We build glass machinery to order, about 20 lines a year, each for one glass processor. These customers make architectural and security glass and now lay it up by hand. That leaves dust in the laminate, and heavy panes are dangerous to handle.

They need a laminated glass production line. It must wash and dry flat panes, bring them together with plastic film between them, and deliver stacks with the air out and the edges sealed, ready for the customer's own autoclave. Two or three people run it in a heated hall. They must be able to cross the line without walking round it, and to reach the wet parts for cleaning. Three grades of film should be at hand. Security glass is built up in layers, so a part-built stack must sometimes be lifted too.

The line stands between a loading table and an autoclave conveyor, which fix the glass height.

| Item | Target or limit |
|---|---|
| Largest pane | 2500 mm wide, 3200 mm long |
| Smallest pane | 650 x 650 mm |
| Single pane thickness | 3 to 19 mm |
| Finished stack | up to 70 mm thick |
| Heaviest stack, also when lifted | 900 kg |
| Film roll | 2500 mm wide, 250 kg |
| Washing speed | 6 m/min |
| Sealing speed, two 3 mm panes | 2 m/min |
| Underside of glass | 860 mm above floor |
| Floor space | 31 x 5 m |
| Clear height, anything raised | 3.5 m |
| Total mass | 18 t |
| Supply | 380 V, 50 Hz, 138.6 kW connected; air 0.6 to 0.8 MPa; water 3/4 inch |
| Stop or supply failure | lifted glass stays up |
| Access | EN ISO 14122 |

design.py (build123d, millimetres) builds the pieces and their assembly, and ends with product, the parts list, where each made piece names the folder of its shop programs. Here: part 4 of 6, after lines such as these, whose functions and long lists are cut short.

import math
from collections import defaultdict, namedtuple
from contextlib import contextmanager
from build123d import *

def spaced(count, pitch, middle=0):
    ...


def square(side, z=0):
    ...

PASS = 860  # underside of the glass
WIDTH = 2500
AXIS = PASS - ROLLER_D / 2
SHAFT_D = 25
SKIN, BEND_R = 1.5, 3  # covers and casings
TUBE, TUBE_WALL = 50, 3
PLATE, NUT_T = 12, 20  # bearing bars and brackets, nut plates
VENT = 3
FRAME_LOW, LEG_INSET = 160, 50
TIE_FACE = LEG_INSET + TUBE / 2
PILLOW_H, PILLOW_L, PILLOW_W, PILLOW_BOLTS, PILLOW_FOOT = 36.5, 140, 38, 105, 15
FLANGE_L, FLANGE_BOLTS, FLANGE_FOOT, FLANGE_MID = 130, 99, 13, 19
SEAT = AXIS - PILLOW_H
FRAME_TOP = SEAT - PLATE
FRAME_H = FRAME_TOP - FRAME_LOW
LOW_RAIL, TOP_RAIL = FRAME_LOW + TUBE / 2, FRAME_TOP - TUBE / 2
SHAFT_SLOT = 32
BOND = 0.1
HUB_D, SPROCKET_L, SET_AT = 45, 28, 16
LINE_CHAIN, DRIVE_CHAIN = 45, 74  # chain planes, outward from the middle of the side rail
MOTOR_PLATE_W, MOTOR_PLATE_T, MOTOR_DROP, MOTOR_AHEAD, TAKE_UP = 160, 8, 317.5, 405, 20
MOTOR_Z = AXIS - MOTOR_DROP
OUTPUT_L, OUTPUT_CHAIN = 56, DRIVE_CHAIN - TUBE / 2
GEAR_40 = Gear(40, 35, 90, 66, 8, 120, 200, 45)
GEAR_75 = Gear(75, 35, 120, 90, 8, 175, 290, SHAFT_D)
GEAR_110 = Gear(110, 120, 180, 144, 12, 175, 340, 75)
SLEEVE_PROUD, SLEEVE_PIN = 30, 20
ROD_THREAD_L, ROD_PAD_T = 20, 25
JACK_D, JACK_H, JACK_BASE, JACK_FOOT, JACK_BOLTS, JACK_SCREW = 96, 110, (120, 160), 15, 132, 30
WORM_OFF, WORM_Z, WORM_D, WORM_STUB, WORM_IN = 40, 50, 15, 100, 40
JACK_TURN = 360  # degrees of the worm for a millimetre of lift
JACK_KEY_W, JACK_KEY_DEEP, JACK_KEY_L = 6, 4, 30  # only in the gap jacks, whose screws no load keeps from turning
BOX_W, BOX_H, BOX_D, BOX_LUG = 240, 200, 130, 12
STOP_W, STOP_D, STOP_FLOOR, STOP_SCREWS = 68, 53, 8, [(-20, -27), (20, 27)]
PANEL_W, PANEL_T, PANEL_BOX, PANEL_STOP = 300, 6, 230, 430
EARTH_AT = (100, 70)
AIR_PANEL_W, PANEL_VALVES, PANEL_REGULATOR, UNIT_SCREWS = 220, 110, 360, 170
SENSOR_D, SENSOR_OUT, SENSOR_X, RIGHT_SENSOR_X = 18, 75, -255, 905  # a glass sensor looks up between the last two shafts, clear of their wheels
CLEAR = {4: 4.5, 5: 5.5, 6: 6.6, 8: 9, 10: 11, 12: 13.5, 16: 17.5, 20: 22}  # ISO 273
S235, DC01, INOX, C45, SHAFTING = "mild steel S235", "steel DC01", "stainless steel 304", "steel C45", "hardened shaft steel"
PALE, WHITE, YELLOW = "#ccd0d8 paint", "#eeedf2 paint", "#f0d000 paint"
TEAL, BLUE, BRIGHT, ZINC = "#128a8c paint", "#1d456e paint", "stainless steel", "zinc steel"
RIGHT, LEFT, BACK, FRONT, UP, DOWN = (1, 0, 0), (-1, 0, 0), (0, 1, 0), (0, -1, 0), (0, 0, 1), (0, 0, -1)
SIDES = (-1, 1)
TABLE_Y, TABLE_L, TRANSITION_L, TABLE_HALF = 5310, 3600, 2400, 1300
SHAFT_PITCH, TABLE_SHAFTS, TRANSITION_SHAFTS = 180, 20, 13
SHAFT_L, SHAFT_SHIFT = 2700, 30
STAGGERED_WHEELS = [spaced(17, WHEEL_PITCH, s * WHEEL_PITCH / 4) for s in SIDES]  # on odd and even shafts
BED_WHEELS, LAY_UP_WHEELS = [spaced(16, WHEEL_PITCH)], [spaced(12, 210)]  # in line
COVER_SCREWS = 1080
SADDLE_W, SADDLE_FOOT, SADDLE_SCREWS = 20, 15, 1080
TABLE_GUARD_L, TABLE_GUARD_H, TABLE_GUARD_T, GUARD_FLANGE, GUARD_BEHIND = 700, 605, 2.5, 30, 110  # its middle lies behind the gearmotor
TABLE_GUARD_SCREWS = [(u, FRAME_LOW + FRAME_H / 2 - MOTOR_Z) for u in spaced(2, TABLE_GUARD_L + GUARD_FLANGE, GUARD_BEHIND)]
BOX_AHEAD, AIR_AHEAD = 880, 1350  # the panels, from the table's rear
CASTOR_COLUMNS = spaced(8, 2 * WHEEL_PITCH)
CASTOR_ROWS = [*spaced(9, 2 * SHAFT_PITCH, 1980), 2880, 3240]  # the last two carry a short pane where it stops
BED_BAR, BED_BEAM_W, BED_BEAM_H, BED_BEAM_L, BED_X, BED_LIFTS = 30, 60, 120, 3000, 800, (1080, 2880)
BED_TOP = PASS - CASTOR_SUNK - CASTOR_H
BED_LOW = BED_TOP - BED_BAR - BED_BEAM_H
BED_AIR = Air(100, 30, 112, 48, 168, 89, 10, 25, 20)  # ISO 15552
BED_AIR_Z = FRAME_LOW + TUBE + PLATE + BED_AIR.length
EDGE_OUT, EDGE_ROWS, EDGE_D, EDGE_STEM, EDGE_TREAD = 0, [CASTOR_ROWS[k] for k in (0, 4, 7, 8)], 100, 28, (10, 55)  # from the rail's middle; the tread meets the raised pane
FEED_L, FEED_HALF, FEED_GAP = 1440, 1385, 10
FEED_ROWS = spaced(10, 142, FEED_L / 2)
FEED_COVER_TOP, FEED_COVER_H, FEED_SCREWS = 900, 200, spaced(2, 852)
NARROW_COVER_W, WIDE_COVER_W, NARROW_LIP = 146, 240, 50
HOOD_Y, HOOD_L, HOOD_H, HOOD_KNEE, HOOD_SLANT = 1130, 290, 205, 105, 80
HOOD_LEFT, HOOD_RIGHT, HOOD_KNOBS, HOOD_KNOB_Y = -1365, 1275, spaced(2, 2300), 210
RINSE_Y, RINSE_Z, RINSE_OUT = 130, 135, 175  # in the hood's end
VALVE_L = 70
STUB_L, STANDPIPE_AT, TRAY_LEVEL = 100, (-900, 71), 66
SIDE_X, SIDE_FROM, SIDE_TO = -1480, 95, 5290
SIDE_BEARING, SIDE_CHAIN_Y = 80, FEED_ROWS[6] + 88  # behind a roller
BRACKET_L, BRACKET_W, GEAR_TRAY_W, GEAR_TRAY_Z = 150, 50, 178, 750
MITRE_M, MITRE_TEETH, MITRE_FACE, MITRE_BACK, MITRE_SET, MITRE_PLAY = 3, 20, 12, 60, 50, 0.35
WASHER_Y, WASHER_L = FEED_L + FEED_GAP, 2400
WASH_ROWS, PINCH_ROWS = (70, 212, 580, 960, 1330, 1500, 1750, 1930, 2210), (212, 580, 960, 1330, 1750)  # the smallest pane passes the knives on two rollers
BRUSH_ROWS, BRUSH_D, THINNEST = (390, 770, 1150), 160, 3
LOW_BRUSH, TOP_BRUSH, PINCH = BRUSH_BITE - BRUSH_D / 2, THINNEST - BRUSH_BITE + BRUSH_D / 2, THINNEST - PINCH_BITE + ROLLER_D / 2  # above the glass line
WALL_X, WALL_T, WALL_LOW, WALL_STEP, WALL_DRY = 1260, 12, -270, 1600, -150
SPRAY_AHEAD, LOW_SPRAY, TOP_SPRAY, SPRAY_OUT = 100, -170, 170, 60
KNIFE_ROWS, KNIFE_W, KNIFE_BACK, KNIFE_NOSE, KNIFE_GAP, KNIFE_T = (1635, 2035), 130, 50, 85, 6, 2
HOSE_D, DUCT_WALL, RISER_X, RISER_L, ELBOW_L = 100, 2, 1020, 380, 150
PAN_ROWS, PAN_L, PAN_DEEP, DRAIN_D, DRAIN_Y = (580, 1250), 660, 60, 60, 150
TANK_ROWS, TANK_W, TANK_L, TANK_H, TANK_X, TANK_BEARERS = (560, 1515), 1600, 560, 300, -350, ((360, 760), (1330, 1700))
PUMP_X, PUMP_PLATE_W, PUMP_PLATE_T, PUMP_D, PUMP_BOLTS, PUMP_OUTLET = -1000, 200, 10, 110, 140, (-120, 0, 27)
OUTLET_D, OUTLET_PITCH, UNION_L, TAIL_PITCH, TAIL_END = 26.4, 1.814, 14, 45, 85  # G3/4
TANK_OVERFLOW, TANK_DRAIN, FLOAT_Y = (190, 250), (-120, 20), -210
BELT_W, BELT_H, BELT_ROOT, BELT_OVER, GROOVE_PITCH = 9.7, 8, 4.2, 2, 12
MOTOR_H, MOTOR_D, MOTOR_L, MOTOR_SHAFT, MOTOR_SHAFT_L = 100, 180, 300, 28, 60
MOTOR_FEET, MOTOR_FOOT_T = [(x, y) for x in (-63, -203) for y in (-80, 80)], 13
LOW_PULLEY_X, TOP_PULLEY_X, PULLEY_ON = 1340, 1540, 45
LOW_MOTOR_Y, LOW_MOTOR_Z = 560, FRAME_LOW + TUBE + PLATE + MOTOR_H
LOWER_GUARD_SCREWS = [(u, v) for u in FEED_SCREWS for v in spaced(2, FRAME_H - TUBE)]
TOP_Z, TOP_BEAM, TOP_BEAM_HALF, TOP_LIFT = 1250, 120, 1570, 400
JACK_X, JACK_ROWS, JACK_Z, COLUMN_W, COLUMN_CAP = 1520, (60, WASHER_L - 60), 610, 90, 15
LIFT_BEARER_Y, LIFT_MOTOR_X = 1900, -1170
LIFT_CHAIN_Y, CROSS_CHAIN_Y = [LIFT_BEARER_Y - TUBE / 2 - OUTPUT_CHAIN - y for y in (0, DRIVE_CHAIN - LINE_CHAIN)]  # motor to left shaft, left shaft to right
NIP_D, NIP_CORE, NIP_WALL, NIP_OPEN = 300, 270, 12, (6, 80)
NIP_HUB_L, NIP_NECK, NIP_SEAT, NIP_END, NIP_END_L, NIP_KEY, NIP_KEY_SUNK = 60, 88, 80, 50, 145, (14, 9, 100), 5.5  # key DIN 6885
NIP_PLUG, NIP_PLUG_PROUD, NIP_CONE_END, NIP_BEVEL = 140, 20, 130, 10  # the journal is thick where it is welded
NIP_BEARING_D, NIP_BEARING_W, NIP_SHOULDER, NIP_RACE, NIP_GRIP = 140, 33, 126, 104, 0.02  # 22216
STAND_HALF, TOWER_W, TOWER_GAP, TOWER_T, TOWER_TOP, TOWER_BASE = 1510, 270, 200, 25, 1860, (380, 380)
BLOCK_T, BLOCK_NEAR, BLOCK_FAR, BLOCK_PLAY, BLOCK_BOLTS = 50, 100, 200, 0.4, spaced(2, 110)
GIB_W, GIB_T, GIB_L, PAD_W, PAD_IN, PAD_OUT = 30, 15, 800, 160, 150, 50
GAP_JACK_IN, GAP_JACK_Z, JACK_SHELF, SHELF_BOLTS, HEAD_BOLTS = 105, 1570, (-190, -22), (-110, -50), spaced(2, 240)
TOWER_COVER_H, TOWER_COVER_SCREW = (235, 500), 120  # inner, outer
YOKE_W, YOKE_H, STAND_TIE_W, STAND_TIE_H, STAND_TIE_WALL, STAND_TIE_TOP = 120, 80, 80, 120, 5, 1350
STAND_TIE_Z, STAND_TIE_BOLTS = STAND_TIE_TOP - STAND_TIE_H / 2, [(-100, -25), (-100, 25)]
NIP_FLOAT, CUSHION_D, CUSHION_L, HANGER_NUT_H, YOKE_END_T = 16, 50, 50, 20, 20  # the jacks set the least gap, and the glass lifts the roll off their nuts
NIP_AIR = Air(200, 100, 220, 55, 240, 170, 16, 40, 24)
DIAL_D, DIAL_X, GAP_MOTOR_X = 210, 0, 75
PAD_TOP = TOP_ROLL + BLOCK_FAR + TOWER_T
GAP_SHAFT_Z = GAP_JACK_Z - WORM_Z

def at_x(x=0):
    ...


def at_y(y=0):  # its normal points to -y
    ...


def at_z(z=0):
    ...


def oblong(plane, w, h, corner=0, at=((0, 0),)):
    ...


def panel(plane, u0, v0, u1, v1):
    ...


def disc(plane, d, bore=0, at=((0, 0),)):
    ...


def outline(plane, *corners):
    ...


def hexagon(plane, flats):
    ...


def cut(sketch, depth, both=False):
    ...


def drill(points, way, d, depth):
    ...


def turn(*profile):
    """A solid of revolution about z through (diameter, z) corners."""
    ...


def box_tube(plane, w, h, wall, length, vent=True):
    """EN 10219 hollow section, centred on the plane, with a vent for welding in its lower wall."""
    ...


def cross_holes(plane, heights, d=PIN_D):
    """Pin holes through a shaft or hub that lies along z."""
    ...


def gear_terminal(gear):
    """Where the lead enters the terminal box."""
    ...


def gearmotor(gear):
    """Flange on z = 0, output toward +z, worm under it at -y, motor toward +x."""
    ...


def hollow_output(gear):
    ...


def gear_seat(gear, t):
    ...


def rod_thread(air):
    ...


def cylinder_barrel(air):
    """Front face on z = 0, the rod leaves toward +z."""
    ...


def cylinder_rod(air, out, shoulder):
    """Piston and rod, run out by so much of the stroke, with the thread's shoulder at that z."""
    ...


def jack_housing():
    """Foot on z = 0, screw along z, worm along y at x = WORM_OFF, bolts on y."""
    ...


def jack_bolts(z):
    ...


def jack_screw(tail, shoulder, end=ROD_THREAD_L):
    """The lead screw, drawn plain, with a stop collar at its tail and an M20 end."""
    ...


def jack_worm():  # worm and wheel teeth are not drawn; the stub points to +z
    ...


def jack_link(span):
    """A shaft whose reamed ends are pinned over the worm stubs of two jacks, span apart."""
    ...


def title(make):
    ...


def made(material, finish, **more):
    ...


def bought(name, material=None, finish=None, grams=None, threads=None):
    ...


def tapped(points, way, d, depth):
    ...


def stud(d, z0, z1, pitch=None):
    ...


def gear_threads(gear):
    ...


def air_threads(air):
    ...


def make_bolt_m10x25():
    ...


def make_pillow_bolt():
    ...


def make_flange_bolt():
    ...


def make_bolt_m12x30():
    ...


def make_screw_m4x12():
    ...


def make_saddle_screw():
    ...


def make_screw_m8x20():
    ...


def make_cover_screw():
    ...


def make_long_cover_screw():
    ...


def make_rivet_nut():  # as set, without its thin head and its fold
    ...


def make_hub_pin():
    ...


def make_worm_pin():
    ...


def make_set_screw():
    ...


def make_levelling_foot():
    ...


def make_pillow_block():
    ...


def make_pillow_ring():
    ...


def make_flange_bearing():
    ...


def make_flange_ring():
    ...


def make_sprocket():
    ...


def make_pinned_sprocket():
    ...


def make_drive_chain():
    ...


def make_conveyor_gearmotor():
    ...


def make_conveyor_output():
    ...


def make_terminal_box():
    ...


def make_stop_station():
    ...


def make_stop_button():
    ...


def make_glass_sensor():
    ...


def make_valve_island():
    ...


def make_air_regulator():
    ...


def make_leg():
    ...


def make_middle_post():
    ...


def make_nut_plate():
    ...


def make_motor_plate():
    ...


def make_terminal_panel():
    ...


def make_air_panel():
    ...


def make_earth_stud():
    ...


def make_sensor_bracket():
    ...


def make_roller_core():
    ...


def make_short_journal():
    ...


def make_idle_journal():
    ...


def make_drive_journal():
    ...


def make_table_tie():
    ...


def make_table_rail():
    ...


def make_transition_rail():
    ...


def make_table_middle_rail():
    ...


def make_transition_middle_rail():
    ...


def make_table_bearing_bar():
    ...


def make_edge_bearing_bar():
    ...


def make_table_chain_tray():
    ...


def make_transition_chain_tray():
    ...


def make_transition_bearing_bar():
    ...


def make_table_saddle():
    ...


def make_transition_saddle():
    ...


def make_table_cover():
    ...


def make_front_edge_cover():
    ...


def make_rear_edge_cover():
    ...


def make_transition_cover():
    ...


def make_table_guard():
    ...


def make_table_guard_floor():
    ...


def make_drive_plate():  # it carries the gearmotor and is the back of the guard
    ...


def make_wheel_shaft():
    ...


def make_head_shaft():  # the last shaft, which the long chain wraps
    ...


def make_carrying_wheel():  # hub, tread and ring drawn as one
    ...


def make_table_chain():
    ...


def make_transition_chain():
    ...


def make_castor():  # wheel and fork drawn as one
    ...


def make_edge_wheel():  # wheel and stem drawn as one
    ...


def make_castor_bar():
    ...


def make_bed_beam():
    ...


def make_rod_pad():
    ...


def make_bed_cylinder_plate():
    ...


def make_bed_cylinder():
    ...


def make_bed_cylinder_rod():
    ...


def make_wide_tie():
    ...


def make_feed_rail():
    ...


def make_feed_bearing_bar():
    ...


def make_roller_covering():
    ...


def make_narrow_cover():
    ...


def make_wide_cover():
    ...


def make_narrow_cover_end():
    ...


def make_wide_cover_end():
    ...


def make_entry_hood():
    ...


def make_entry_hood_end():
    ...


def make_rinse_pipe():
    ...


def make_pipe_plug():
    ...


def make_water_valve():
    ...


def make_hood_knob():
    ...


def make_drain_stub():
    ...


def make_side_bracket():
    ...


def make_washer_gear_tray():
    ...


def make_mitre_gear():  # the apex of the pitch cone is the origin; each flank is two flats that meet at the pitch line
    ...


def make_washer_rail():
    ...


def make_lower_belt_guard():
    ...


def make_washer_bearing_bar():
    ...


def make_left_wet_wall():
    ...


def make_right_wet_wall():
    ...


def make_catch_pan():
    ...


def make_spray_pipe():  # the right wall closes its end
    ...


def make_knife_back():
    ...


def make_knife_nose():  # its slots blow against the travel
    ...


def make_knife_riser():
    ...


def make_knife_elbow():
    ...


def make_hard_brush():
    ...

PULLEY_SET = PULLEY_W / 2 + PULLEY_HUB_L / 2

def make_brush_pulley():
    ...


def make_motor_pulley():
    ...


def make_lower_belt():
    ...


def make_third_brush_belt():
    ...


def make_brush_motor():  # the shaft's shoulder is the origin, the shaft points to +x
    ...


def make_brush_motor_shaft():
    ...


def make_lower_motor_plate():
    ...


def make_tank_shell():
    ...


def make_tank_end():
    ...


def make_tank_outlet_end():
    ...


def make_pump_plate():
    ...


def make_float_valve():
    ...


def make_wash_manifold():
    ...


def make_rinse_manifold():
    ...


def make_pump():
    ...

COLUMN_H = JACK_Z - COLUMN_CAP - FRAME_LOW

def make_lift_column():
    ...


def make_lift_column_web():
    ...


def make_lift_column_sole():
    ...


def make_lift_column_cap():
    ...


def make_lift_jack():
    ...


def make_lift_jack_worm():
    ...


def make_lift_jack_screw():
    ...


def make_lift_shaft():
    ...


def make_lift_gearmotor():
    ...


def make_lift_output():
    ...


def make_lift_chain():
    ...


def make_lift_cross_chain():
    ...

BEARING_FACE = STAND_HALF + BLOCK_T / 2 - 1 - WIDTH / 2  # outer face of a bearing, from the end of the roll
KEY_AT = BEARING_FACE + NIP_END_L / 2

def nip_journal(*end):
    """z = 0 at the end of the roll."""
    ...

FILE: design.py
@made(S235, PALE)
def make_jack_shelf():
    with BuildPart() as piece:
        extrude(panel(at_z(), JACK_SHELF[0], 0.1 - TOWER_GAP / 2, JACK_SHELF[1], TOWER_GAP / 2 - 0.1), TOWER_T)
        drill([(-GAP_JACK_IN, 0, 0)], UP, JACK_SCREW + 16, TOWER_T)
        drill([(x, 0, 0) for x in spaced(2, JACK_BOLTS, -GAP_JACK_IN)], UP, 12, TOWER_T)
        for s in SIDES:
            drill([(x, s * TOWER_GAP / 2, TOWER_T / 2) for x in SHELF_BOLTS], (0, -s, 0), 12, 20)
    return piece.part


@made(S235, PALE)
def make_tower_head():
    with BuildPart() as piece:
        extrude(oblong(at_z(), TOWER_W + 10, TOWER_GAP + 2 * TOWER_T + 16, 6), -TOWER_T)
        drill([(0, 0, 0)], DOWN, NIP_AIR.rod + 10, TOWER_T)
        drill(square(NIP_AIR.bolts), DOWN, CLEAR[16], TOWER_T)
        drill([(x, y, 0) for x in HEAD_BOLTS for y in spaced(2, TOWER_GAP + TOWER_T)], DOWN, CLEAR[12], TOWER_T)
    return piece.part


def tower_cover(high):
    extrude(panel(at_z(), TOWER_COVER_SCREW - high, -TOWER_GAP / 2 - TOWER_T, TOWER_COVER_SCREW - 1, TOWER_GAP / 2 + TOWER_T), SKIN)
    drill([(0, y, 0) for y in spaced(2, TOWER_GAP + TOWER_T)], UP, CLEAR[6], SKIN)


@made(DC01, PALE)
def make_inner_tower_cover():
    with BuildPart() as piece:
        tower_cover(TOWER_COVER_H[0])
    return piece.part


@made(DC01, PALE)
def make_outer_tower_cover():
    with BuildPart() as piece:
        tower_cover(TOWER_COVER_H[1])
    return piece.part


@made(S235, "#9aa3b5 paint")
def make_stand_cross_member():
    with BuildPart() as piece:
        box_tube(at_x(), STAND_TIE_W, STAND_TIE_H, STAND_TIE_WALL, 2 * STAND_HALF - 100, vent=False)
        for e, d in zip(SIDES, (SHAFT_SLOT, CLEAR[12])):  # the socket reaches the bolts through the front wall
            drill([(s * (STAND_HALF + x), e * STAND_TIE_W / 2, z) for s in SIDES for x, z in STAND_TIE_BOLTS], (0, -e, 0), d, STAND_TIE_WALL)
    return piece.part


@made(S235, "steel")
def make_nip_core():
    with BuildPart() as piece:
        extrude(disc(at_z(), NIP_CORE, NIP_CORE - 2 * NIP_WALL), WIDTH / 2, both=True)
        drill([(0, 0, 0)], RIGHT, VENT, NIP_CORE)
    return piece.part


@made(S235, "steel")
def make_nip_hub():  # its three bevels are welded full, the journal's outer one with an 8 mm fillet on top
    with BuildPart() as piece:
        rim, bore = NIP_CORE - 2 * NIP_WALL - 0.4, NIP_PLUG + 0.2
        turn((bore, NIP_BEVEL - NIP_HUB_L), (bore + 2 * NIP_BEVEL, -NIP_HUB_L), (rim - 4, -NIP_HUB_L), (rim, 2 - NIP_HUB_L),
             (rim, -NIP_BEVEL), (rim - 2 * NIP_BEVEL, 0), (bore + 2 * NIP_BEVEL, 0), (bore, -NIP_BEVEL))
    return piece.part


@made("structural steel S355", "steel")
def make_nip_idle_journal():
    with BuildPart() as piece:
        nip_journal((0, BEARING_FACE))
    return piece.part


@made("structural steel S355", "steel")
def make_nip_drive_journal():
    with BuildPart() as piece:
        tip = BEARING_FACE + NIP_END_L
        nip_journal((NIP_END + NIP_GRIP, BEARING_FACE), (NIP_END + NIP_GRIP, tip - 2), (NIP_END - 4, tip), (0, tip))
        with BuildSketch(at_x(NIP_END / 2 - NIP_KEY_SUNK)):
            with Locations((0, KEY_AT)):
                SlotOverall(NIP_KEY[2], NIP_KEY[0], rotation=90)
        extrude(amount=NIP_KEY[1], mode=Mode.SUBTRACT)
    return piece.part


@bought("parallel key DIN 6885 A 14 x 9 x 100", C45, "steel", 95)
def make_nip_key():
    with BuildPart() as piece:
        with BuildSketch(at_x(NIP_END / 2 - NIP_KEY_SUNK)):
            SlotOverall(NIP_KEY[2], NIP_KEY[0], rotation=90)
        extrude(amount=NIP_KEY[1])
    return piece.part


@made("silicone", "#2b3140 rubber")
def make_nip_covering():
    with BuildPart() as piece:
        extrude(disc(at_z(), NIP_D, NIP_CORE + 2 * BOND), WIDTH / 2, both=True)
    return piece.part


@made(S235, "blackened steel")
def make_bearing_block():  # z = 0 is its outer face, its far end lies toward +x
    with BuildPart() as piece:
        extrude(panel(at_z(), -BLOCK_NEAR, (BLOCK_PLAY - TOWER_GAP) / 2, BLOCK_FAR, (TOWER_GAP - BLOCK_PLAY) / 2), -BLOCK_T)
        cut(disc(at_z(), NIP_BEARING_D), -NIP_BEARING_W - 1)
        chamfer(piece.edges().filter_by(GeomType.CIRCLE).sort_by(Axis.Z)[-1], 1)
        cut(disc(at_z(), NIP_SHOULDER), -BLOCK_T)
        drill(square(GEAR_110.bolts), DOWN, CLEAR[12], BLOCK_T)
        drill([(BLOCK_FAR, y, -BLOCK_T / 2) for y in BLOCK_BOLTS], LEFT, 16, 25)
    return piece.part


NIP_BEARING = "sealed spherical roller bearing 22216, 80 x 140 x 33, hot-service grease"


@bought(NIP_BEARING, "bearing steel 100Cr6", "bright steel", 1400)
def make_nip_bearing_outer():
    with BuildPart() as piece:
        extrude(disc(at_z(-1), NIP_BEARING_D + NIP_GRIP, NIP_RACE + 0.1), -NIP_BEARING_W)
        cut(disc(at_z(-1 - NIP_BEARING_W / 2), NIP_SHOULDER), 10.05, both=True)
    return piece.part


@bought(NIP_BEARING, "bearing steel 100Cr6", "bright steel", 700)
def make_nip_bearing_inner():  # the rollers are drawn as a collar
    with BuildPart() as piece:
        extrude(disc(at_z(-1), NIP_RACE, NIP_SEAT), -NIP_BEARING_W)
        extrude(disc(at_z(-1 - NIP_BEARING_W / 2), NIP_SHOULDER - 1, NIP_RACE), 10, both=True)
    return piece.part


NIP_DRIVE = "helical-worm gear motor size 110, hollow shaft 50, 500:1, 0.55 kW 380 V 1.5 A, 2.8 rpm, 900 N m"


@bought(NIP_DRIVE, "cast iron", BLUE, 62000, gear_threads(GEAR_110))
def make_nip_gearmotor():
    with BuildPart() as piece:
        gearmotor(GEAR_110)
    return piece.part


@bought(NIP_DRIVE, C45, "steel", 5500)
def make_nip_output():
    with BuildPart() as piece:
        length = GEAR_110.neck + 1.6 * GEAR_110.centres
        extrude(disc(at_z(), GEAR_110.output, NIP_END), -length)
        cut(panel(at_z(), 0, -NIP_KEY[0] / 2, NIP_END / 2 - NIP_KEY_SUNK + NIP_KEY[1] + 0.3, NIP_KEY[0] / 2), -length)
    return piece.part


@made(S235, PALE)
def make_yoke():
    with BuildPart() as piece:
        box_tube(at_x(), YOKE_W, YOKE_H, 5, 2 * (STAND_HALF - PAD_IN - YOKE_END_T))
    return piece.part


@made(S235, PALE)
def make_yoke_end():
    with BuildPart() as piece:
        extrude(oblong(at_x(), PAD_W, YOKE_H + 20, 5), -YOKE_END_T)
    return piece.part


@made("structural steel S355", PALE)
def make_yoke_pad():
    with BuildPart() as piece:
        extrude(panel(at_z(), -PAD_IN, -PAD_W / 2, PAD_OUT, PAD_W / 2), -TOWER_T)
        drill([(0, y, 0) for y in BLOCK_BOLTS], DOWN, CLEAR[16], TOWER_T)
        drill([(0, 0, 0)], DOWN, NIP_AIR.thread, TOWER_T)
        drill([(-GAP_JACK_IN, 0, 0)], DOWN, CLEAR[20], TOWER_T)
    return piece.part


@bought("hollow rubber spring 50 x 50, bore 20, 130 N/mm", "rubber EPDM", "black rubber", 100)
def make_nip_cushion():  # drawn at its free length
    with BuildPart() as piece:
        extrude(disc(at_z(), CUSHION_D, 20.4), CUSHION_L + 1)
    return piece.part


@bought("all-metal lock nut ISO 7042 M20", "steel", ZINC, 70, tapped([(0, 0, 0)], UP, 20, HANGER_NUT_H))
def make_hanger_nut():
    with BuildPart() as piece:
        extrude(hexagon(at_z(), 30), HANGER_NUT_H)
        drill([(0, 0, 0)], UP, 20, HANGER_NUT_H)
    return piece.part


NIP_CYLINDER = "tie-rod air cylinder 200 x 100, extended rod, 18850 N at 6 bar"


@bought(NIP_CYLINDER, "aluminium", "anodised aluminium", 15000, air_threads(NIP_AIR))
def make_nip_cylinder():
    with BuildPart() as piece:
        cylinder_barrel(NIP_AIR)
    return piece.part


@bought(NIP_CYLINDER, C45, "chrome", 12000, stud(NIP_AIR.thread, TOWER_TOP - PAD_TOP, TOWER_TOP - PAD_TOP + rod_thread(NIP_AIR)))
def make_nip_cylinder_rod():
    with BuildPart() as piece:
        cylinder_rod(NIP_AIR, NIP_OPEN[1] - NIP_OPEN[0] + NIP_FLOAT, TOWER_TOP - PAD_TOP)
    return piece.part


GAP_JACK = "worm gearbox screw jack 25 kN, 6:1, self-locking lead screw Tr30x6 keyed against turning, stroke 74 between stop collar and sleeve"
HANGER_SEAT = GAP_JACK_Z - PAD_TOP + TOWER_T  # the nut's face, from the jack's foot


@bought(GAP_JACK, "cast iron", PALE, 6500)
def make_gap_jack():
    with BuildPart() as piece:
        jack_housing()
        extrude(panel(at_z(JACK_H), -JACK_SCREW / 2 - 1, -JACK_KEY_W / 2, JACK_KEY_DEEP - JACK_SCREW / 2, JACK_KEY_W / 2), -JACK_KEY_L)
    return piece.part


@bought(GAP_JACK, C45, "steel", 600)
def make_gap_jack_worm():
    with BuildPart() as piece:
        jack_worm()
    return piece.part


@bought(GAP_JACK, C45, "steel", 2800, stud(20, HANGER_SEAT - 5, HANGER_SEAT + HANGER_NUT_H + 4))
def make_gap_jack_screw():
    with BuildPart() as piece:
        shoulder, stop = HANGER_SEAT - TOWER_T - CUSHION_L, JACK_H + NIP_OPEN[1] - NIP_OPEN[0]
        jack_screw(0, shoulder, CUSHION_L + TOWER_T + HANGER_NUT_H + 4)
        cut(panel(at_z(), -JACK_SCREW, -JACK_KEY_W / 2 - 0.1, JACK_KEY_DEEP + 0.3 - JACK_SCREW / 2, JACK_KEY_W / 2 + 0.1), stop)
        extrude(disc(at_z(stop), CUSHION_D), shoulder - stop)
    return piece.part


@made(SHAFTING, "bright steel")
def make_gap_shaft():
    with BuildPart() as piece:
        jack_link(2 * (STAND_HALF - GAP_JACK_IN))
        cross_holes(at_y(), [GAP_MOTOR_X + SLEEVE_PIN])
    return piece.part


@made(S235, PALE)
def make_gap_motor_plate():
    with BuildPart() as piece:
        low, front = STAND_TIE_TOP - GAP_SHAFT_Z, -WORM_OFF - TOWER_GAP / 2 - TOWER_T - STAND_TIE_W
        extrude(outline(at_z(), (front + 10, low), (front + 100, low), (55, -55), (55, 55), (-55, 55), (front + 10, low + 30)), MOTOR_PLATE_T)
        gear_seat(GEAR_40, MOTOR_PLATE_T)
    return piece.part


GAP_DRIVE = "worm gear motor size 40, hollow shaft 25, 25:1, 0.37 kW 380 V 1.1 A, 56 rpm, 45 N m, with encoder"


@bought(GAP_DRIVE, "aluminium", PALE, 8000, gear_threads(GEAR_40))
def make_gap_gearmotor():
    with BuildPart() as piece:
        gearmotor(GEAR_40)
    return piece.part


@bought(GAP_DRIVE, C45, "steel", 1100)
def make_gap_output():
    with BuildPart() as piece:
        hollow_output(GEAR_40)
    return piece.part


@bought("pressure gauge 200, 0 to 1 MPa, on a stem M20 with side port", INOX, WHITE, 1800, stud(20, 0, 2 - ROD_THREAD_L))
def make_dial_gauge():
    with BuildPart() as piece:
        middle = GAP_SHAFT_Z - STAND_TIE_TOP - ROD_PAD_T
        turn((0, 2 - ROD_THREAD_L), (20, 2 - ROD_THREAD_L), (20, 0), (28, 0), (28, 60), (0, 60))
        extrude(disc(at_y(), DIAL_D, at=[(0, middle)]), 22, both=True)
        cut(disc(at_y(22), DIAL_D - 30, 24, at=[(0, middle)]), -10)
    return piece.part


# --- Putting it together: each call places copies, joins them and adds a step to the order

places, bodies = defaultdict(list), defaultdict(list, frame=[])
joins, joints, couples, drives, stops, order, cables, anchored = [], [], [], [], [], [], [], []
terminals = {}  # where the leads end
bench = {"origin": Location(), "body": "frame", "steps": order}


def facing(way, at=(0, 0, 0), x=None):
    """A place whose z points that way; its x points up unless it is given."""
    return Plane(at, x_dir=x or (RIGHT if way[2] else UP), z_dir=way).location


def spot(place, at=(0, 0, 0)):
    return [round(v, 3) for v in (bench["origin"] * place * Pos(*at)).position]


def heading(place, way=UP):
    return [round(b - a, 3) for a, b in zip(spot(place), spot(place, way))]


def step(new, way, travel):
    """way: the direction that they come from, or a list of moves from their place outward."""
    bench["steps"].append({"put": new, "path": way} if isinstance(way[0], tuple) else {"put": new, "from": way, "travel": travel})


@contextmanager
def working(**state):
    before = dict(bench)
    bench.update(state)
    yield
    bench.update(before)


@contextmanager
def aside(name, way=UP, travel=300):
    steps = []
    with working(steps=steps):
        yield
    bench["steps"].append({"group": name, "steps": steps})
    step(["@" + name], way, travel)


def new_copy(make, place, body=None, **joined):
    places[make].append(bench["origin"] * place)
    copy = f"{title(make)}-{len(places[make])}"
    bodies[body or bench["body"]].append(copy)
    for how, others in joined.items():
        joins.extend([copy, other, how] for other in ([others] if isinstance(others, str) else others))
    return copy


def put_all(make, spots, way=UP, travel=100, **joined):
    new = [new_copy(make, place, **joined) for place in spots]
    step(new, way, travel)
    return new


def put(make, place, way=UP, travel=100, **joined):
    return put_all(make, [place], way, travel, **joined)[0]


def put_unit(fixed, moving, place, way, travel=100, on=None, moves=None, **joined):
    """The two parts of a bought unit; the joins are those of the moving part."""
    new = [new_copy(fixed, place, on), new_copy(moving, place, moves, **joined)]
    step(new, way, travel)
    return new


def wind(make, place):
    copy = new_copy(make, place)
    bench["steps"].append({"put": [copy], "in_place": "wound"})
    return copy


def screw(make, place, points=((0, 0, 0),), travel=45):
    """Screws whose heads look along the place's z."""
    put_all(make, [place * Pos(*p) for p in points], heading(place), travel)


def hinge(name, at, axis, on=None):
    joints.append({"name": name, "type": "hinge", "on": on or bench["body"], "moves": name, "at": spot(Pos(*at)), "axis": axis})
    return name


def slide(name, at, axis, low, high, **more):
    joints.append({"name": name, "type": "slide", "on": bench["body"], "moves": name, "at": spot(Pos(*at)), "axis": axis, "range": [low, high], **more})
    return name


def drive(joint, unit, rated, peak, speed, brake=False):
    drives.append({"joint": joint, "by": unit, "rated": rated, "peak": peak, "speed": speed, "brake": brake})


def terminal(name, place, at, way):
    terminals[name] = [bench["body"], spot(place, at), heading(place, way)]


def lock(place, body, at, d=SHAFT_D, travel=15):
    """A set screw along the place's x, run down on a shaft along its z."""
    put(make_set_screw, place * facing(RIGHT, (d / 2 + 10, 0, at)), heading(place, RIGHT), travel, body=body)


def hub(make, place, body, way, travel=80, at=SET_AT, d=SHAFT_D):
    """A sprocket, gear or pulley with its set screw."""
    copy = put(make, place, way, travel, body=body)
    lock(place, body, at, d)
    return copy


def pin(place, body, at, through, make=make_hub_pin, travel=50):
    """A spring pin along the place's x, through the hub and the shaft of a drive."""
    put(make, place * facing(RIGHT, (0, 0, at)), heading(place, RIGHT), travel, body=body, press=through)


def pinned_sprocket(place, body, shaft, way, travel=80):
    copy = put(make_pinned_sprocket, place, way, travel, body=body)
    pin(place, body, SET_AT, [copy, shaft])
    return copy


def rivet_nuts(place, points, wall):
    put_all(make_rivet_nut, [place * Pos(*p) for p in points], heading(place), 25, crimp=wall)


def screw_on(make, place):
    """A bought unit on its foot."""
    put(make, place, heading(place))
    screw(make_cover_screw, place, [(x, 0, 4) for x in spaced(2, UNIT_SCREWS)])


def pillow(place, body, shaft, way, travel=150):
    return put_unit(make_pillow_block, make_pillow_ring, place, way, travel, moves=body, press=shaft)


def bolt_pillows(spots):
    put_all(make_pillow_bolt, [p * Pos(0, y, PILLOW_FOOT - PILLOW_H) for p in spots for y in spaced(2, PILLOW_BOLTS)], heading(spots[0]), 60)


def flanged(place, body, shaft, travel=350):
    return put_unit(make_flange_bearing, make_flange_ring, place, heading(place), travel, moves=body, press=shaft)


def bolt_flanged(place):
    screw(make_flange_bolt, place, [(x, 0, FLANGE_FOOT) for x in spaced(2, FLANGE_BOLTS)], 27)


def roller(name, y, z, covering, left, right, tube=make_roller_core, length=WIDTH):
    """Core, journals and covering on a hinge of their own; gives the two journals."""
    hinge(name, (0, y, z), LEFT)
    with working(body=name):
        core = put(tube, facing(RIGHT, (0, y, z)))
        ends = [put(make, facing((s, 0, 0), (s * length / 2, y, z)), (s, 0, 0), 60, weld=core) for s, make in zip(SIDES, (left, right))]
        if covering:
            put(covering, facing(RIGHT, (0, y, z)), LEFT, 2800, glue=core)
    return ends


def foot(x, y, leg, plate=None):
    put(plate or make_nut_plate, Pos(x, y, FRAME_LOW - NUT_T), DOWN, 30, weld=leg)
    anchored.append(put(make_levelling_foot, Pos(x, y, 0), DOWN, 100))


def stations(length, bays):
    return spaced(bays + 1, (length - 2 * LEG_INSET) / bays, length / 2)


def bay(length, bays):
    return (length - 2 * LEG_INSET) / bays - TUBE

Frame = namedtuple("Frame", "legs ties sills rails bars")


def frame(half, length, bays, tie, rail, bar, open_middle=False, right_bar=None):
    """A welded conveyor frame from y = 0. Legs, bearing bars and (low, top) pairs of rails are listed by side; ties are the top cross tubes, sills the low ones."""
    made_up = Frame({s: [] for s in SIDES}, [], [], {s: [] for s in SIDES}, {})
    rows = stations(length, bays)
    for y in rows:
        pair = put_all(make_leg, [Pos(s * half, y, FRAME_LOW + FRAME_H / 2) for s in SIDES])
        made_up.sills.append(put(tie, Pos(0, y, LOW_RAIL), FRONT, weld=pair))
        if not (open_middle and rows[0] < y < rows[-1]):
            made_up.ties.append(put(tie, Pos(0, y, TOP_RAIL), weld=pair))
            put(make_middle_post, Pos(0, y, FRAME_LOW + FRAME_H / 2), FRONT, weld=[made_up.sills[-1], made_up.ties[-1]])
        for s, leg in zip(SIDES, pair):
            made_up.legs[s].append(leg)
    for s in SIDES:
        for k in range(bays):
            y = (rows[k] + rows[k + 1]) / 2
            made_up.rails[s].append(put_all(rail, [Pos(s * half, y, z) for z in (LOW_RAIL, TOP_RAIL)], (s, 0, 0), weld=made_up.legs[s][k:k + 2]))
        made_up.bars[s] = put(right_bar if right_bar and s > 0 else bar, Pos(s * half, length / 2, FRAME_TOP + PLATE / 2), weld=[top for low, top in made_up.rails[s]])
        for y, leg in zip(rows, made_up.legs[s]):
            foot(s * half, y, leg)
    return made_up


def bearing_bar(length, rows):
    extrude(oblong(at_y(), TUBE, PLATE), length / 2, both=True)
    drill([(0, y - length / 2 + b, PLATE / 2) for y in rows for b in spaced(2, PILLOW_BOLTS)], DOWN, 10, PLATE)


def chain_motor(name, place, axis, way_out, case=None, output=None):
    """A gearmotor with its sprocket, behind the motor plate that lies at that place; gives the unit and the sprocket."""
    hinge(name, place.position, axis)
    unit = put_unit(case or make_conveyor_gearmotor, output or make_conveyor_output, place, [tuple(heading(place, (0, 0, -120))), way_out], moves=name)
    screw(make_screw_m8x20, place, square(GEAR_75.bolts, MOTOR_PLATE_T), 25)
    terminal(name, place, gear_terminal(GEAR_75), DOWN)
    return unit, hub(make_sprocket, place * facing(DOWN, (0, 0, OUTPUT_CHAIN), LEFT), name, heading(place), 40)


def jack(housing, worm, lead_screw, place, way, shaft, link, lift):
    """A screw jack, pushed from that way into the end of the link that turns it; gives its screw."""
    stub = facing([-v for v in way], (place * Pos(WORM_OFF, 0, WORM_Z)).position, heading(place))
    new = [new_copy(housing, place), new_copy(worm, stub, shaft), new_copy(lead_screw, place, lift)]
    step(new, way, 100)
    pin(stub, shaft, WORM_STUB - WORM_IN / 2, [link, new[1]], make_worm_pin)
    if not any(c["drive"] == lift for c in couples):
        couples.append({"follows": shaft, "drive": lift, "ratio": JACK_TURN, "between": new[1:], "unit": True})
    return new[2]


def terminal_box(name, place):
    put(make_terminal_box, place, heading(place))
    screw(make_cover_screw, place, [(s * (BOX_W / 2 + BOX_LUG), 0, 4) for s in SIDES])
    terminal(name, place, (0, -BOX_H / 2, BOX_D / 2), FRONT)


def terminal_panel(name, x, y, on):
    """A terminal box and a stop button on the left of a unit."""
    place = facing(LEFT, (x, y, FRAME_LOW), FRONT)
    put(make_terminal_panel, place, LEFT, weld=on)
    terminal_box(name + " box", place * Pos(0, PANEL_BOX, PANEL_T))
    station = place * Pos(0, PANEL_STOP, PANEL_T)
    put_unit(make_stop_station, make_stop_button, station, LEFT)
    screw(make_screw_m4x12, station, [(u, v, STOP_FLOOR) for u, v in STOP_SCREWS], 70)
    terminal(name + " stop", station, (0, -STOP_W / 2, STOP_D / 2), FRONT)
    earth(name, place * Pos(*EARTH_AT, PANEL_T))


def earth(name, place):
    screw(make_earth_stud, place)
    terminal(name + " earth", place, (0, 0, 20 - PANEL_T), UP)


def air_panel(name, x, y, on, valves=True):
    """The air inlet of a unit, with the valves of its cylinders."""
    place = facing(LEFT, (x, y, FRAME_LOW), FRONT)
    put(make_air_panel, place, LEFT, weld=on)
    screw_on(make_air_regulator, place * Pos(0, PANEL_REGULATOR, PANEL_T))
    terminal(name + " regulator", place, (0, PANEL_REGULATOR, PANEL_T + 20), RIGHT)
    if valves:
        screw_on(make_valve_island, place * Pos(0, PANEL_VALVES, PANEL_T))
        terminal(name + " valves", place, (0, PANEL_VALVES, PANEL_T + 20), FRONT)


def glass_sensor(name, x, y, tie):
    """It looks up at the glass, in front of the tie whose face lies at y."""
    place = Pos(x, y - SENSOR_OUT, FRAME_TOP - TUBE + 13)
    put(make_sensor_bracket, place, DOWN, weld=tie)
    put(make_glass_sensor, place, DOWN)
    terminal(name + " sensor", place, (0, 0, -20), DOWN)


def copies(make):
    shape = make()
    return [place * shape for place in places[make]]


def drive_seat(half, rows):
    return facing(RIGHT, (half + TUBE / 2, rows[-1] - MOTOR_AHEAD, MOTOR_Z), BACK)


def drive_mount(half, rows, welded, tray):
    """Drive plate and chain tray, welded on the right of a frame."""
    put(make_drive_plate, drive_seat(half, rows), RIGHT, weld=welded.rails[1][-1])
    put(tray, Pos(half + TUBE / 2, 0, FRAME_TOP), RIGHT, weld=welded.bars[1])


def chain_drive(name, half, rows, shafts, head_end, long_chain):
    """One chain over a sprocket on every shaft, a short one from the gearmotor to the last shaft, and the guard."""
    bolt_pillows([Pos(s * half, y, AXIS) for y in rows for s in SIDES])
    *others, head = shafts
    wheels = [hub(make_sprocket, facing(LEFT, (half + LINE_CHAIN, y, AXIS)), shaft, RIGHT) for y, shaft in zip(rows, others)]
    leading, driven = [pinned_sprocket(facing(LEFT, (half + x, rows[-1], AXIS)), head, head_end, RIGHT) for x in (LINE_CHAIN, DRIVE_CHAIN)]
    seat = drive_seat(half, rows)
    unit, driver = chain_motor(name, seat, LEFT, (0, 0, -600))
    drive(name, unit, 250, 375, 180)  # 8 m/min at 54 Hz
    line = wind(long_chain, facing(RIGHT, (half + LINE_CHAIN, (rows[0] + rows[-1]) / 2, AXIS), BACK))
    couples.append({"follows": head, "drive": name, "between": [driven, driver], "belt": wind(make_drive_chain, seat * Pos(0, 0, OUTPUT_CHAIN))})
    couples.extend({"follows": shaft, "drive": head, "between": [wheel, leading], "belt": line} for shaft, wheel in zip(others, wheels))
    with aside(name + " guard", RIGHT, 100):
        low = seat * Pos(GUARD_BEHIND, FRAME_LOW - MOTOR_Z, MOTOR_PLATE_T)
        put(make_table_guard_floor, low, DOWN, weld=put(make_table_guard, low))
    screw(make_cover_screw, seat * Pos(0, 0, MOTOR_PLATE_T + TABLE_GUARD_T), TABLE_GUARD_SCREWS)


def side_cover(make, s, half, y, screws, rail):
    face = facing((-s, 0, 0), (s * (half - TUBE / 2), y, TOP_RAIL), BACK)
    rivet_nuts(face, [(v, 0) for v in screws], rail)
    put(make, facing(UP, (s * half, y, PASS), (s, 0, 0)), UP, 150)
    screw(make_long_cover_screw, face, [(v, 0, SKIN) for v in screws])


def caster_bed(welded):
    bed = slide("caster bed", (0, TABLE_L / 2, BED_TOP), UP, 0, BED_AIR.stroke)
    for k, y in enumerate(BED_LIFTS):
        bearer = put(make_table_tie, Pos(0, y, LOW_RAIL), DOWN, weld=[welded.rails[s][k][0] for s in SIDES])
        put_all(make_bed_cylinder_plate, [Pos(s * BED_X, y, FRAME_LOW + TUBE) for s in SIDES], weld=bearer)
        for s in SIDES:
            place = Pos(s * BED_X, y, BED_AIR_Z)
            unit = put_unit(make_bed_cylinder, make_bed_cylinder_rod, place, UP, moves=bed)
            screw(make_bolt_m10x25, place * facing(DOWN), square(BED_AIR.bolts, BED_AIR.length + PLATE))
            terminal(f"bed cylinder {k} {s}", place, (0, -BED_AIR.cap / 2, BED_AIR.cap_l / 2 - BED_AIR.length), FRONT)
    drive(bed, unit, 4 * 4712, 4 * 6283, 30)  # four cylinders, at 6 and 8 bar; its weight lowers it
    with working(body=bed):
        beams = []
        for s in SIDES:
            with aside(f"bed beam {s}", [(0, 0, 40), (0, -4000, 0)]):
                beams.append(put(make_bed_beam, Pos(s * BED_X, sum(BED_LIFTS) / 2, BED_LOW + BED_BEAM_H / 2)))
                put_all(make_rod_pad, [Pos(s * BED_X, y, BED_LOW - ROD_PAD_T) for y in BED_LIFTS], DOWN, weld=beams[-1])
        put_all(make_castor_bar, [Pos(0, y, BED_TOP - BED_BAR / 2) for y in CASTOR_ROWS], LEFT, 2600, weld=beams)
        put_all(make_castor, [Pos(x, y, BED_TOP) for y in CASTOR_ROWS for x in CASTOR_COLUMNS], UP, 200)

def table(name, start, wheels, short=False, castors=False):
    length, count, bays = (TRANSITION_L, TRANSITION_SHAFTS, 1) if short else (TABLE_L, TABLE_SHAFTS, 2)
    rail, middle, bar, saddle, cover, long_chain = (
        (make_transition_rail, make_transition_middle_rail, make_transition_bearing_bar, make_transition_saddle, make_transition_cover, make_transition_chain) if short
        else (make_table_rail, make_table_middle_rail, make_table_bearing_bar, make_table_saddle, make_table_cover, make_table_chain))
    rows, halves, wider = spaced(count, SHAFT_PITCH, length / 2), spaced(bays, length / bays, length / 2), short * SHAFT_PITCH
    with working(origin=Pos(0, start, 0)), aside(name, BACK, 100):
        welded = frame(TABLE_HALF, length, bays, make_table_tie, rail, bar, right_bar=castors and make_edge_bearing_bar)
        middles = [put(middle, Pos(0, y, TOP_RAIL), weld=welded.ties[k:k + 2]) for k, y in enumerate(spaced(bays, bay(length, bays) + TUBE, length / 2))]
        drive_mount(TABLE_HALF, rows, welded, make_transition_chain_tray if short else make_table_chain_tray)
        glass_sensor(name, SENSOR_X, length - TIE_FACE, welded.ties[-1])
        if start > TABLE_Y:  # from the positioning table on, panes lie against the edge wheels
            glass_sensor(name + " right", RIGHT_SENSOR_X, length - TIE_FACE, welded.ties[-1])
        if castors:
            caster_bed(welded)
            air_panel(name, -TABLE_HALF - TUBE / 2, length - AIR_AHEAD, welded.rails[-1][-1])
        terminal_panel(name, -TABLE_HALF - TUBE / 2, length - BOX_AHEAD, welded.rails[-1][-1])
        for y, tube in zip(halves, middles):
            holes = [(0, v) for v in spaced(2, SADDLE_SCREWS + wider, y)]
            rivet_nuts(Pos(0, 0, FRAME_TOP), holes, tube)
            put(saddle, Pos(0, y, FRAME_TOP))
            screw(make_saddle_screw, Pos(0, 0, FRAME_TOP + SADDLE_FOOT), holes)
        shafts = [hinge(f"{name} shaft {k + 1}", (0, y, AXIS), LEFT) for k, y in enumerate(rows)]
        for k, (y, body) in enumerate(zip(rows, shafts)):
            with aside(body, UP, 150):
                shaft = put(make_head_shaft if y == rows[-1] else make_wheel_shaft, facing(RIGHT, (SHAFT_SHIFT, y, AXIS)), body=body)
                put_all(make_carrying_wheel, [facing(RIGHT, (x, y, AXIS)) for x in wheels[k % len(wheels)]], RIGHT, SHAFT_L, body=body, press=shaft)
                for s in SIDES:
                    pillow(Pos(s * TABLE_HALF, y, AXIS), body, shaft, (s, 0, 0))
        chain_drive(name, TABLE_HALF, rows, shafts, shaft, long_chain)
        for k, (y, holed) in enumerate(zip(halves, (make_front_edge_cover, make_rear_edge_cover))):
            for s in SIDES:
                side_cover(holed if castors and s > 0 else cover, s, TABLE_HALF, y, spaced(2, COVER_SCREWS + wider), welded.rails[s][k][1])
        if castors:
            put_all(make_edge_wheel, [Pos(TABLE_HALF + EDGE_OUT, y, SEAT) for y in EDGE_ROWS])


def tables():
    table("buffer table", TABLE_Y, STAGGERED_WHEELS)
    table("positioning table", TABLE_Y + TABLE_L, BED_WHEELS, castors=True)
    table("lay-up table", TABLE_Y + 2 * TABLE_L, LAY_UP_WHEELS)
    table("transition", TABLE_Y + 3 * TABLE_L, STAGGERED_WHEELS, short=True)


wash_rollers, side_bearings = [], []


def wash_roller(name, y):
    with aside(name, UP, 200):
        left, right = roller(name, y, AXIS, make_roller_covering, make_drive_journal, make_idle_journal)
        for s, end in zip(SIDES, (left, right)):
            pillow(Pos(s * FEED_HALF, y, AXIS), name, end, (s, 0, 0))
        gear = hub(make_mitre_gear, facing(RIGHT, (SIDE_X, y, AXIS)), name, LEFT, at=MITRE_SET)
    wash_rollers.append((name, spot(Pos(0, y))[1], gear))


def wash_bed(name, rows):
    for k, y in enumerate(rows):
        wash_roller(f"{name} roller {k + 1}", y)
    bolt_pillows([Pos(s * FEED_HALF, y, AXIS) for y in rows for s in SIDES])


def side_brackets(rows, bar):
    put_all(make_side_bracket, [Pos(SIDE_X, y + SIDE_BEARING, SEAT) for y in rows], LEFT, weld=bar)
    side_bearings.extend(spot(Pos(0, y + SIDE_BEARING))[1] for y in rows)


def weld_gear_tray(tray, welded):
    put(tray, Pos(-FEED_HALF - TUBE / 2, 0, GEAR_TRAY_Z), LEFT, 250, weld=[top for low, top in welded.rails[-1]])


def feed_frame(tray, motor_plate=None):
    welded = frame(FEED_HALF, FEED_L, 1, make_wide_tie, make_feed_rail, make_feed_bearing_bar)
    if motor_plate is not None:
        put(make_motor_plate, motor_plate, LEFT, weld=welded.rails[-1][0])
    weld_gear_tray(tray, welded)
    side_brackets(FEED_ROWS[:9:4], welded.bars[-1])
    return welded


def feed_covers(name, end, welded):
    """The two side covers of the infeed or outfeed, each closed at that end."""
    covers = []
    for s, cover, cap, x, wide in ((-1, make_wide_cover, make_wide_cover_end, TUBE / 2 - FEED_HALF + SKIN, WIDE_COVER_W), (1, make_narrow_cover, make_narrow_cover_end, FEED_HALF + TUBE / 2 + SKIN, NARROW_COVER_W)):
        face = facing(RIGHT, (x - SKIN, FEED_L / 2, TOP_RAIL), BACK)
        rivet_nuts(face, [(y, 0) for y in FEED_SCREWS], welded.rails[s][0][1])
        with aside(f"{name} cover {s}"):
            covers.append(put(cover, Pos(x, FEED_L / 2, FEED_COVER_TOP)))
            put(cap, Pos(x - wide / 2, FEED_L / 2 + end * (FEED_L + SKIN) / 2, FEED_COVER_TOP - FEED_COVER_H / 2), (0, end, 0), weld=covers[-1])
        screw(make_long_cover_screw, face, [(y, 0, SKIN) for y in FEED_SCREWS])
    return covers


def entry_hood(covers):
    with working(origin=Pos(0, HOOD_Y, FEED_COVER_TOP)), aside("entry hood"):
        middle = Pos((HOOD_LEFT + HOOD_RIGHT) / 2, 0, 0)
        hood = put(make_entry_hood, middle)
        ends = [put(make_entry_hood_end, Pos(x, 0, 0), (s, 0, 0), weld=hood, rests=cover) for s, x, cover in zip(SIDES, (HOOD_LEFT - SKIN, HOOD_RIGHT), covers)]
        pipe = put(make_rinse_pipe, facing(RIGHT, (0, RINSE_Y, RINSE_Z), DOWN), LEFT, 2900, weld=ends)
        valve = facing(LEFT, (HOOD_LEFT - RINSE_OUT, RINSE_Y, RINSE_Z))
        put(make_water_valve, valve, LEFT, solder=pipe)
        terminal("fresh water", valve, (-60, 0, VALVE_L), LEFT)
        put(make_pipe_plug, facing(RIGHT, (HOOD_RIGHT + 20, RINSE_Y, RINSE_Z)), RIGHT, press=pipe)
        put_all(make_hood_knob, [middle * Pos(x, HOOD_KNOB_Y, HOOD_H) for x in HOOD_KNOBS])
        screw(make_cover_screw, middle * facing(DOWN, (0, HOOD_KNOB_Y, HOOD_H - SKIN)), [(x, 0, 0) for x in HOOD_KNOBS])


def spray_pipes(name, z, brush_z, walls):
    spots = [facing(RIGHT, (0, y - SPRAY_AHEAD, PASS + z), (0, SPRAY_AHEAD, brush_z - z)) for y in BRUSH_ROWS]
    put_all(make_spray_pipe, spots, LEFT, 2900, weld=walls)
    for k, place in enumerate(spots):
        terminal(f"{name} spray {k}", place, (0, 0, -WALL_X - SPRAY_OUT), DOWN)


def air_knife(name, y, s, walls):
    """s is 1 above the glass and -1 below it."""
    out = (0, 0, s)
    tip = facing(out, (0, y, PASS + THINNEST / 2 + s * KNIFE_GAP))
    with aside(name, (0, 0, -s), 700):
        nose = put(make_knife_nose, tip * Rot(0, 0, 90 - 90 * s))
        back = put(make_knife_back, tip * Pos(0, 0, KNIFE_NOSE), out, weld=[nose, *walls])
        riser = put(make_knife_riser, tip * Pos(RISER_X, 0, KNIFE_NOSE + KNIFE_BACK), out, weld=back)
    mouth = tip * facing(LEFT, (RISER_X + ELBOW_L, 0, KNIFE_NOSE + KNIFE_BACK + RISER_L), DOWN)
    put(make_knife_elbow, mouth, RIGHT, 600, weld=riser)
    terminal(name, mouth, (0, 0, 0), DOWN)


def hung_roller(name, y, z, covering, right, face, way):
    """A roller or brush in two flanged bearings, whose backs lie at x = face on either side."""
    seats = [facing((s, 0, 0), (s * face, y, z), BACK) for s in SIDES]
    with aside(name, way, 400):
        for seat, end in zip(seats, roller(name, y, z, covering, make_short_journal, right)):
            flanged(seat, name, end)
        wheel = None
        if covering is not make_roller_covering and right is make_short_journal:
            wheel = hub(make_brush_pulley, facing(LEFT, (LOW_PULLEY_X, y, z)), name, RIGHT, at=PULLEY_SET)
    return seats, wheel


def brush_motor(name, x, y, z):
    """A foot motor with its pulley at x; gives the pulley. All brushes sweep against the travel."""
    place = Pos(x - PULLEY_ON, y, z)
    hinge(name, place.position, LEFT if z > PASS else RIGHT)
    drive(name, put_unit(make_brush_motor, make_brush_motor_shaft, place, [(0, 0, 5), (700, 0, 0)], moves=name), 14.7, 32, 8580)
    for u, v in MOTOR_FEET:
        put(make_bolt_m10x25, place * Pos(u, v, MOTOR_FOOT_T - MOTOR_H), [(0, 0, 26), (0, v / 2, 0), (0, 0, 150)])
    terminal(name, place, (-1 - 0.2 * MOTOR_L - 0.27 * MOTOR_D, 0.27 * MOTOR_D, 0.62 * MOTOR_D), BACK)
    return hub(make_motor_pulley, facing(LEFT, (x, y, z)), name, RIGHT, 400, PULLEY_SET, MOTOR_SHAFT)


def belt(make, x, y, z, driver, *driven):
    """driver and driven: (joint, pulley)."""
    copy = wind(make, facing(RIGHT, (x, y, z), BACK))
    couples.extend({"follows": joint, "drive": driver[0], "between": [wheel, driver[1]], "belt": copy} for joint, wheel in driven)


def tank(k, bearers):
    with working(origin=bench["origin"] * Pos(TANK_X, TANK_ROWS[k], FRAME_LOW + TUBE)), aside(f"tank {k + 1}", [(0, 0, 2), (-2200, 0, 0)]):
        shell = put(make_tank_shell, Pos(), rests=bearers)
        end, _ = [put(make, Pos(s * (TANK_W + KNIFE_T) / 2, 0, TANK_H / 2), (s, 0, 0), weld=shell) for s, make in zip(SIDES, (make_tank_outlet_end, make_tank_end))]
        overflow, drain = [facing(LEFT, (-TANK_W / 2, *at)) for at in (TANK_OVERFLOW, TANK_DRAIN)]
        stubs = put_all(make_drain_stub, [overflow, drain], LEFT, weld=end)
        terminal(f"overflow {k}", overflow, (0, 0, STUB_L), UP)
        seat = Pos(PUMP_X - TANK_X, 0, TANK_H + PUMP_PLATE_T)
        put(make_pump_plate, seat * Pos(0, 0, -PUMP_PLATE_T), weld=shell)
        put(make_pipe_plug, drain * Pos(0, 0, STUB_L), LEFT, press=stubs[1])
        put(make_float_valve, seat * Pos(0, FLOAT_Y, 0), [(0, 0, -30), (200, 0, 0), (0, 0, 300)])
        terminal(f"float valve {k}", seat, (0, FLOAT_Y, 5), UP)
        put(make_pump, seat, UP, 320)
        screw(make_screw_m8x20, seat, [(0, y, 10) for y in spaced(2, PUMP_BOLTS)])
        outlet = seat * facing(LEFT, PUMP_OUTLET)
        put((make_wash_manifold, make_rinse_manifold)[k], outlet, LEFT)
        terminal(f"pump {k}", outlet, (0, 0, TAIL_END), UP)
        terminal(f"pump lead {k}", seat, (-28, 28, 27), (-1, 1, 0))


def top_lift(welded):
    """Four screw jacks on columns, a shaft on each side, a chain from the gearmotor to the left shaft and one from there to the right. All worms lie on the right of their screws, so all rise together."""
    top, shafts = slide("washer top", (0, WASHER_L / 2, TOP_Z), UP, 0, TOP_LIFT), []
    plate = facing(FRONT, (LIFT_MOTOR_X, LIFT_BEARER_Y - TUBE / 2, MOTOR_Z), RIGHT)
    bearer = put(make_wide_tie, Pos(0, LIFT_BEARER_Y, LOW_RAIL), DOWN, weld=[welded.rails[s][1][0] for s in SIDES])
    put(make_motor_plate, plate, UP, 700, weld=bearer)
    for s, side in zip(SIDES, ("left", "right")):
        seats = [Pos(s * JACK_X, y, JACK_Z) for y in JACK_ROWS]
        for e, y, seat, leg in zip(SIDES, JACK_ROWS, seats, welded.legs[s][::2]):
            middle = FRAME_LOW + COLUMN_H / 2
            web = put(make_lift_column_web, Pos(s * (JACK_X - COLUMN_W / 2 + FEED_HALF + TUBE / 2) / 2, y, middle), (s, 0, 0), weld=leg)
            column = put(make_lift_column, Pos(s * JACK_X, y, middle), (s, 0, 0), weld=web)
            put(make_lift_column_cap, seat, weld=column)
            foot(s * JACK_X, y, column, make_lift_column_sole)
        x, z = s * JACK_X + WORM_OFF, JACK_Z + WORM_Z
        shaft = hinge(f"{side} lift shaft", (x, 0, z), BACK)
        with aside(shaft, UP, 700):
            link = put(make_lift_shaft, facing(BACK, (x, WASHER_L / 2, z)), body=shaft)
            shafts.append((shaft, pinned_sprocket(facing(BACK, (x, CROSS_CHAIN_Y, z)), shaft, link, BACK, 550)))
            if s < 0:
                driven = pinned_sprocket(facing(BACK, (x, LIFT_CHAIN_Y, z)), shaft, link, BACK, 550)
            for e, seat in zip(SIDES, seats):
                jack(make_lift_jack, make_lift_jack_worm, make_lift_jack_screw, seat, (0, e, 0), shaft, link, top)
        for seat in seats:
            screw(make_bolt_m12x30, seat, jack_bolts(JACK_FOOT))
    unit, driver = chain_motor("lift motor", plate, BACK, (0, 0, 600), make_lift_gearmotor, make_lift_output)
    short, long = [wind(make, facing(FRONT, (0, y, JACK_Z + WORM_Z), RIGHT)) for make, y in ((make_lift_chain, LIFT_CHAIN_Y), (make_lift_cross_chain, CROSS_CHAIN_Y))]
    (left, leading), (right, following) = shafts
    couples.append({"follows": "lift motor", "drive": left, "between": [driver, driven], "belt": short})
    couples.append({"follows": right, "drive": left, "between": [following, leading], "belt": long})
    drive(top, unit, 60000, 90000, 3, brake=True)


def washer_base():
    welded = frame(FEED_HALF, WASHER_L, 2, make_wide_tie, make_washer_rail, make_washer_bearing_bar, open_middle=True)
    bearers = [put_all(make_wide_tie, [Pos(0, y, LOW_RAIL) for y in rows], DOWN, weld=[welded.rails[s][k][0] for s in SIDES]) for k, rows in enumerate(TANK_BEARERS)]
    put(make_lower_motor_plate, Pos(LOW_PULLEY_X - PULLEY_ON, LOW_MOTOR_Y, LOW_MOTOR_Z - MOTOR_H), UP, 700, weld=bearers[0])
    top_lift(welded)
    side_brackets(WASH_ROWS[1::2], welded.bars[-1])
    weld_gear_tray(make_washer_gear_tray, welded)
    walls = [put(wall, Pos(s * (WALL_X + WALL_T / 2), 0, PASS), UP, 400, weld=welded.ties) for s, wall in zip(SIDES, (make_left_wet_wall, make_right_wet_wall))]
    put_all(make_catch_pan, [Pos(0, y, PASS + WALL_LOW + 5) for y in PAN_ROWS], UP, 400, weld=walls)
    spray_pipes("lower", LOW_SPRAY, LOW_BRUSH, walls)
    for k, y in enumerate(KNIFE_ROWS):
        air_knife(f"lower knife {k + 1}", y, -1, walls)
    for k, pair in enumerate(bearers):
        tank(k, pair)
    motor = ("lower brushes", brush_motor("lower brushes", LOW_PULLEY_X, LOW_MOTOR_Y, LOW_MOTOR_Z))
    z, brushes = PASS + LOW_BRUSH, []
    for k, y in enumerate(BRUSH_ROWS):
        seats, wheel = hung_roller(f"lower brush {k + 1}", y, z, make_hard_brush, make_short_journal, WALL_X + WALL_T, UP)
        brushes.append((f"lower brush {k + 1}", wheel))
        for seat in seats:
            bolt_flanged(seat)
    belt(make_lower_belt, LOW_PULLEY_X - GROOVE_PITCH / 2, BRUSH_ROWS[0], z, motor, *brushes[:2])
    belt(make_third_brush_belt, LOW_PULLEY_X + GROOVE_PITCH / 2, BRUSH_ROWS[2], z, motor, brushes[2])
    face = facing(RIGHT, (FEED_HALF + TUBE / 2, TIE_FACE + bay(WASHER_L, 2) / 2, FRAME_LOW + FRAME_H / 2), BACK)
    for rail, v in zip(welded.rails[1][0], spaced(2, FRAME_H - TUBE)):
        rivet_nuts(face, [(u, v) for u in FEED_SCREWS], rail)
    put(make_lower_belt_guard, face, [(5, 0, 0), (0, 0, 800)])
    screw(make_long_cover_screw, face * Pos(0, 0, SKIN), LOWER_GUARD_SCREWS, 25)
    wash_bed("washer", WASH_ROWS)
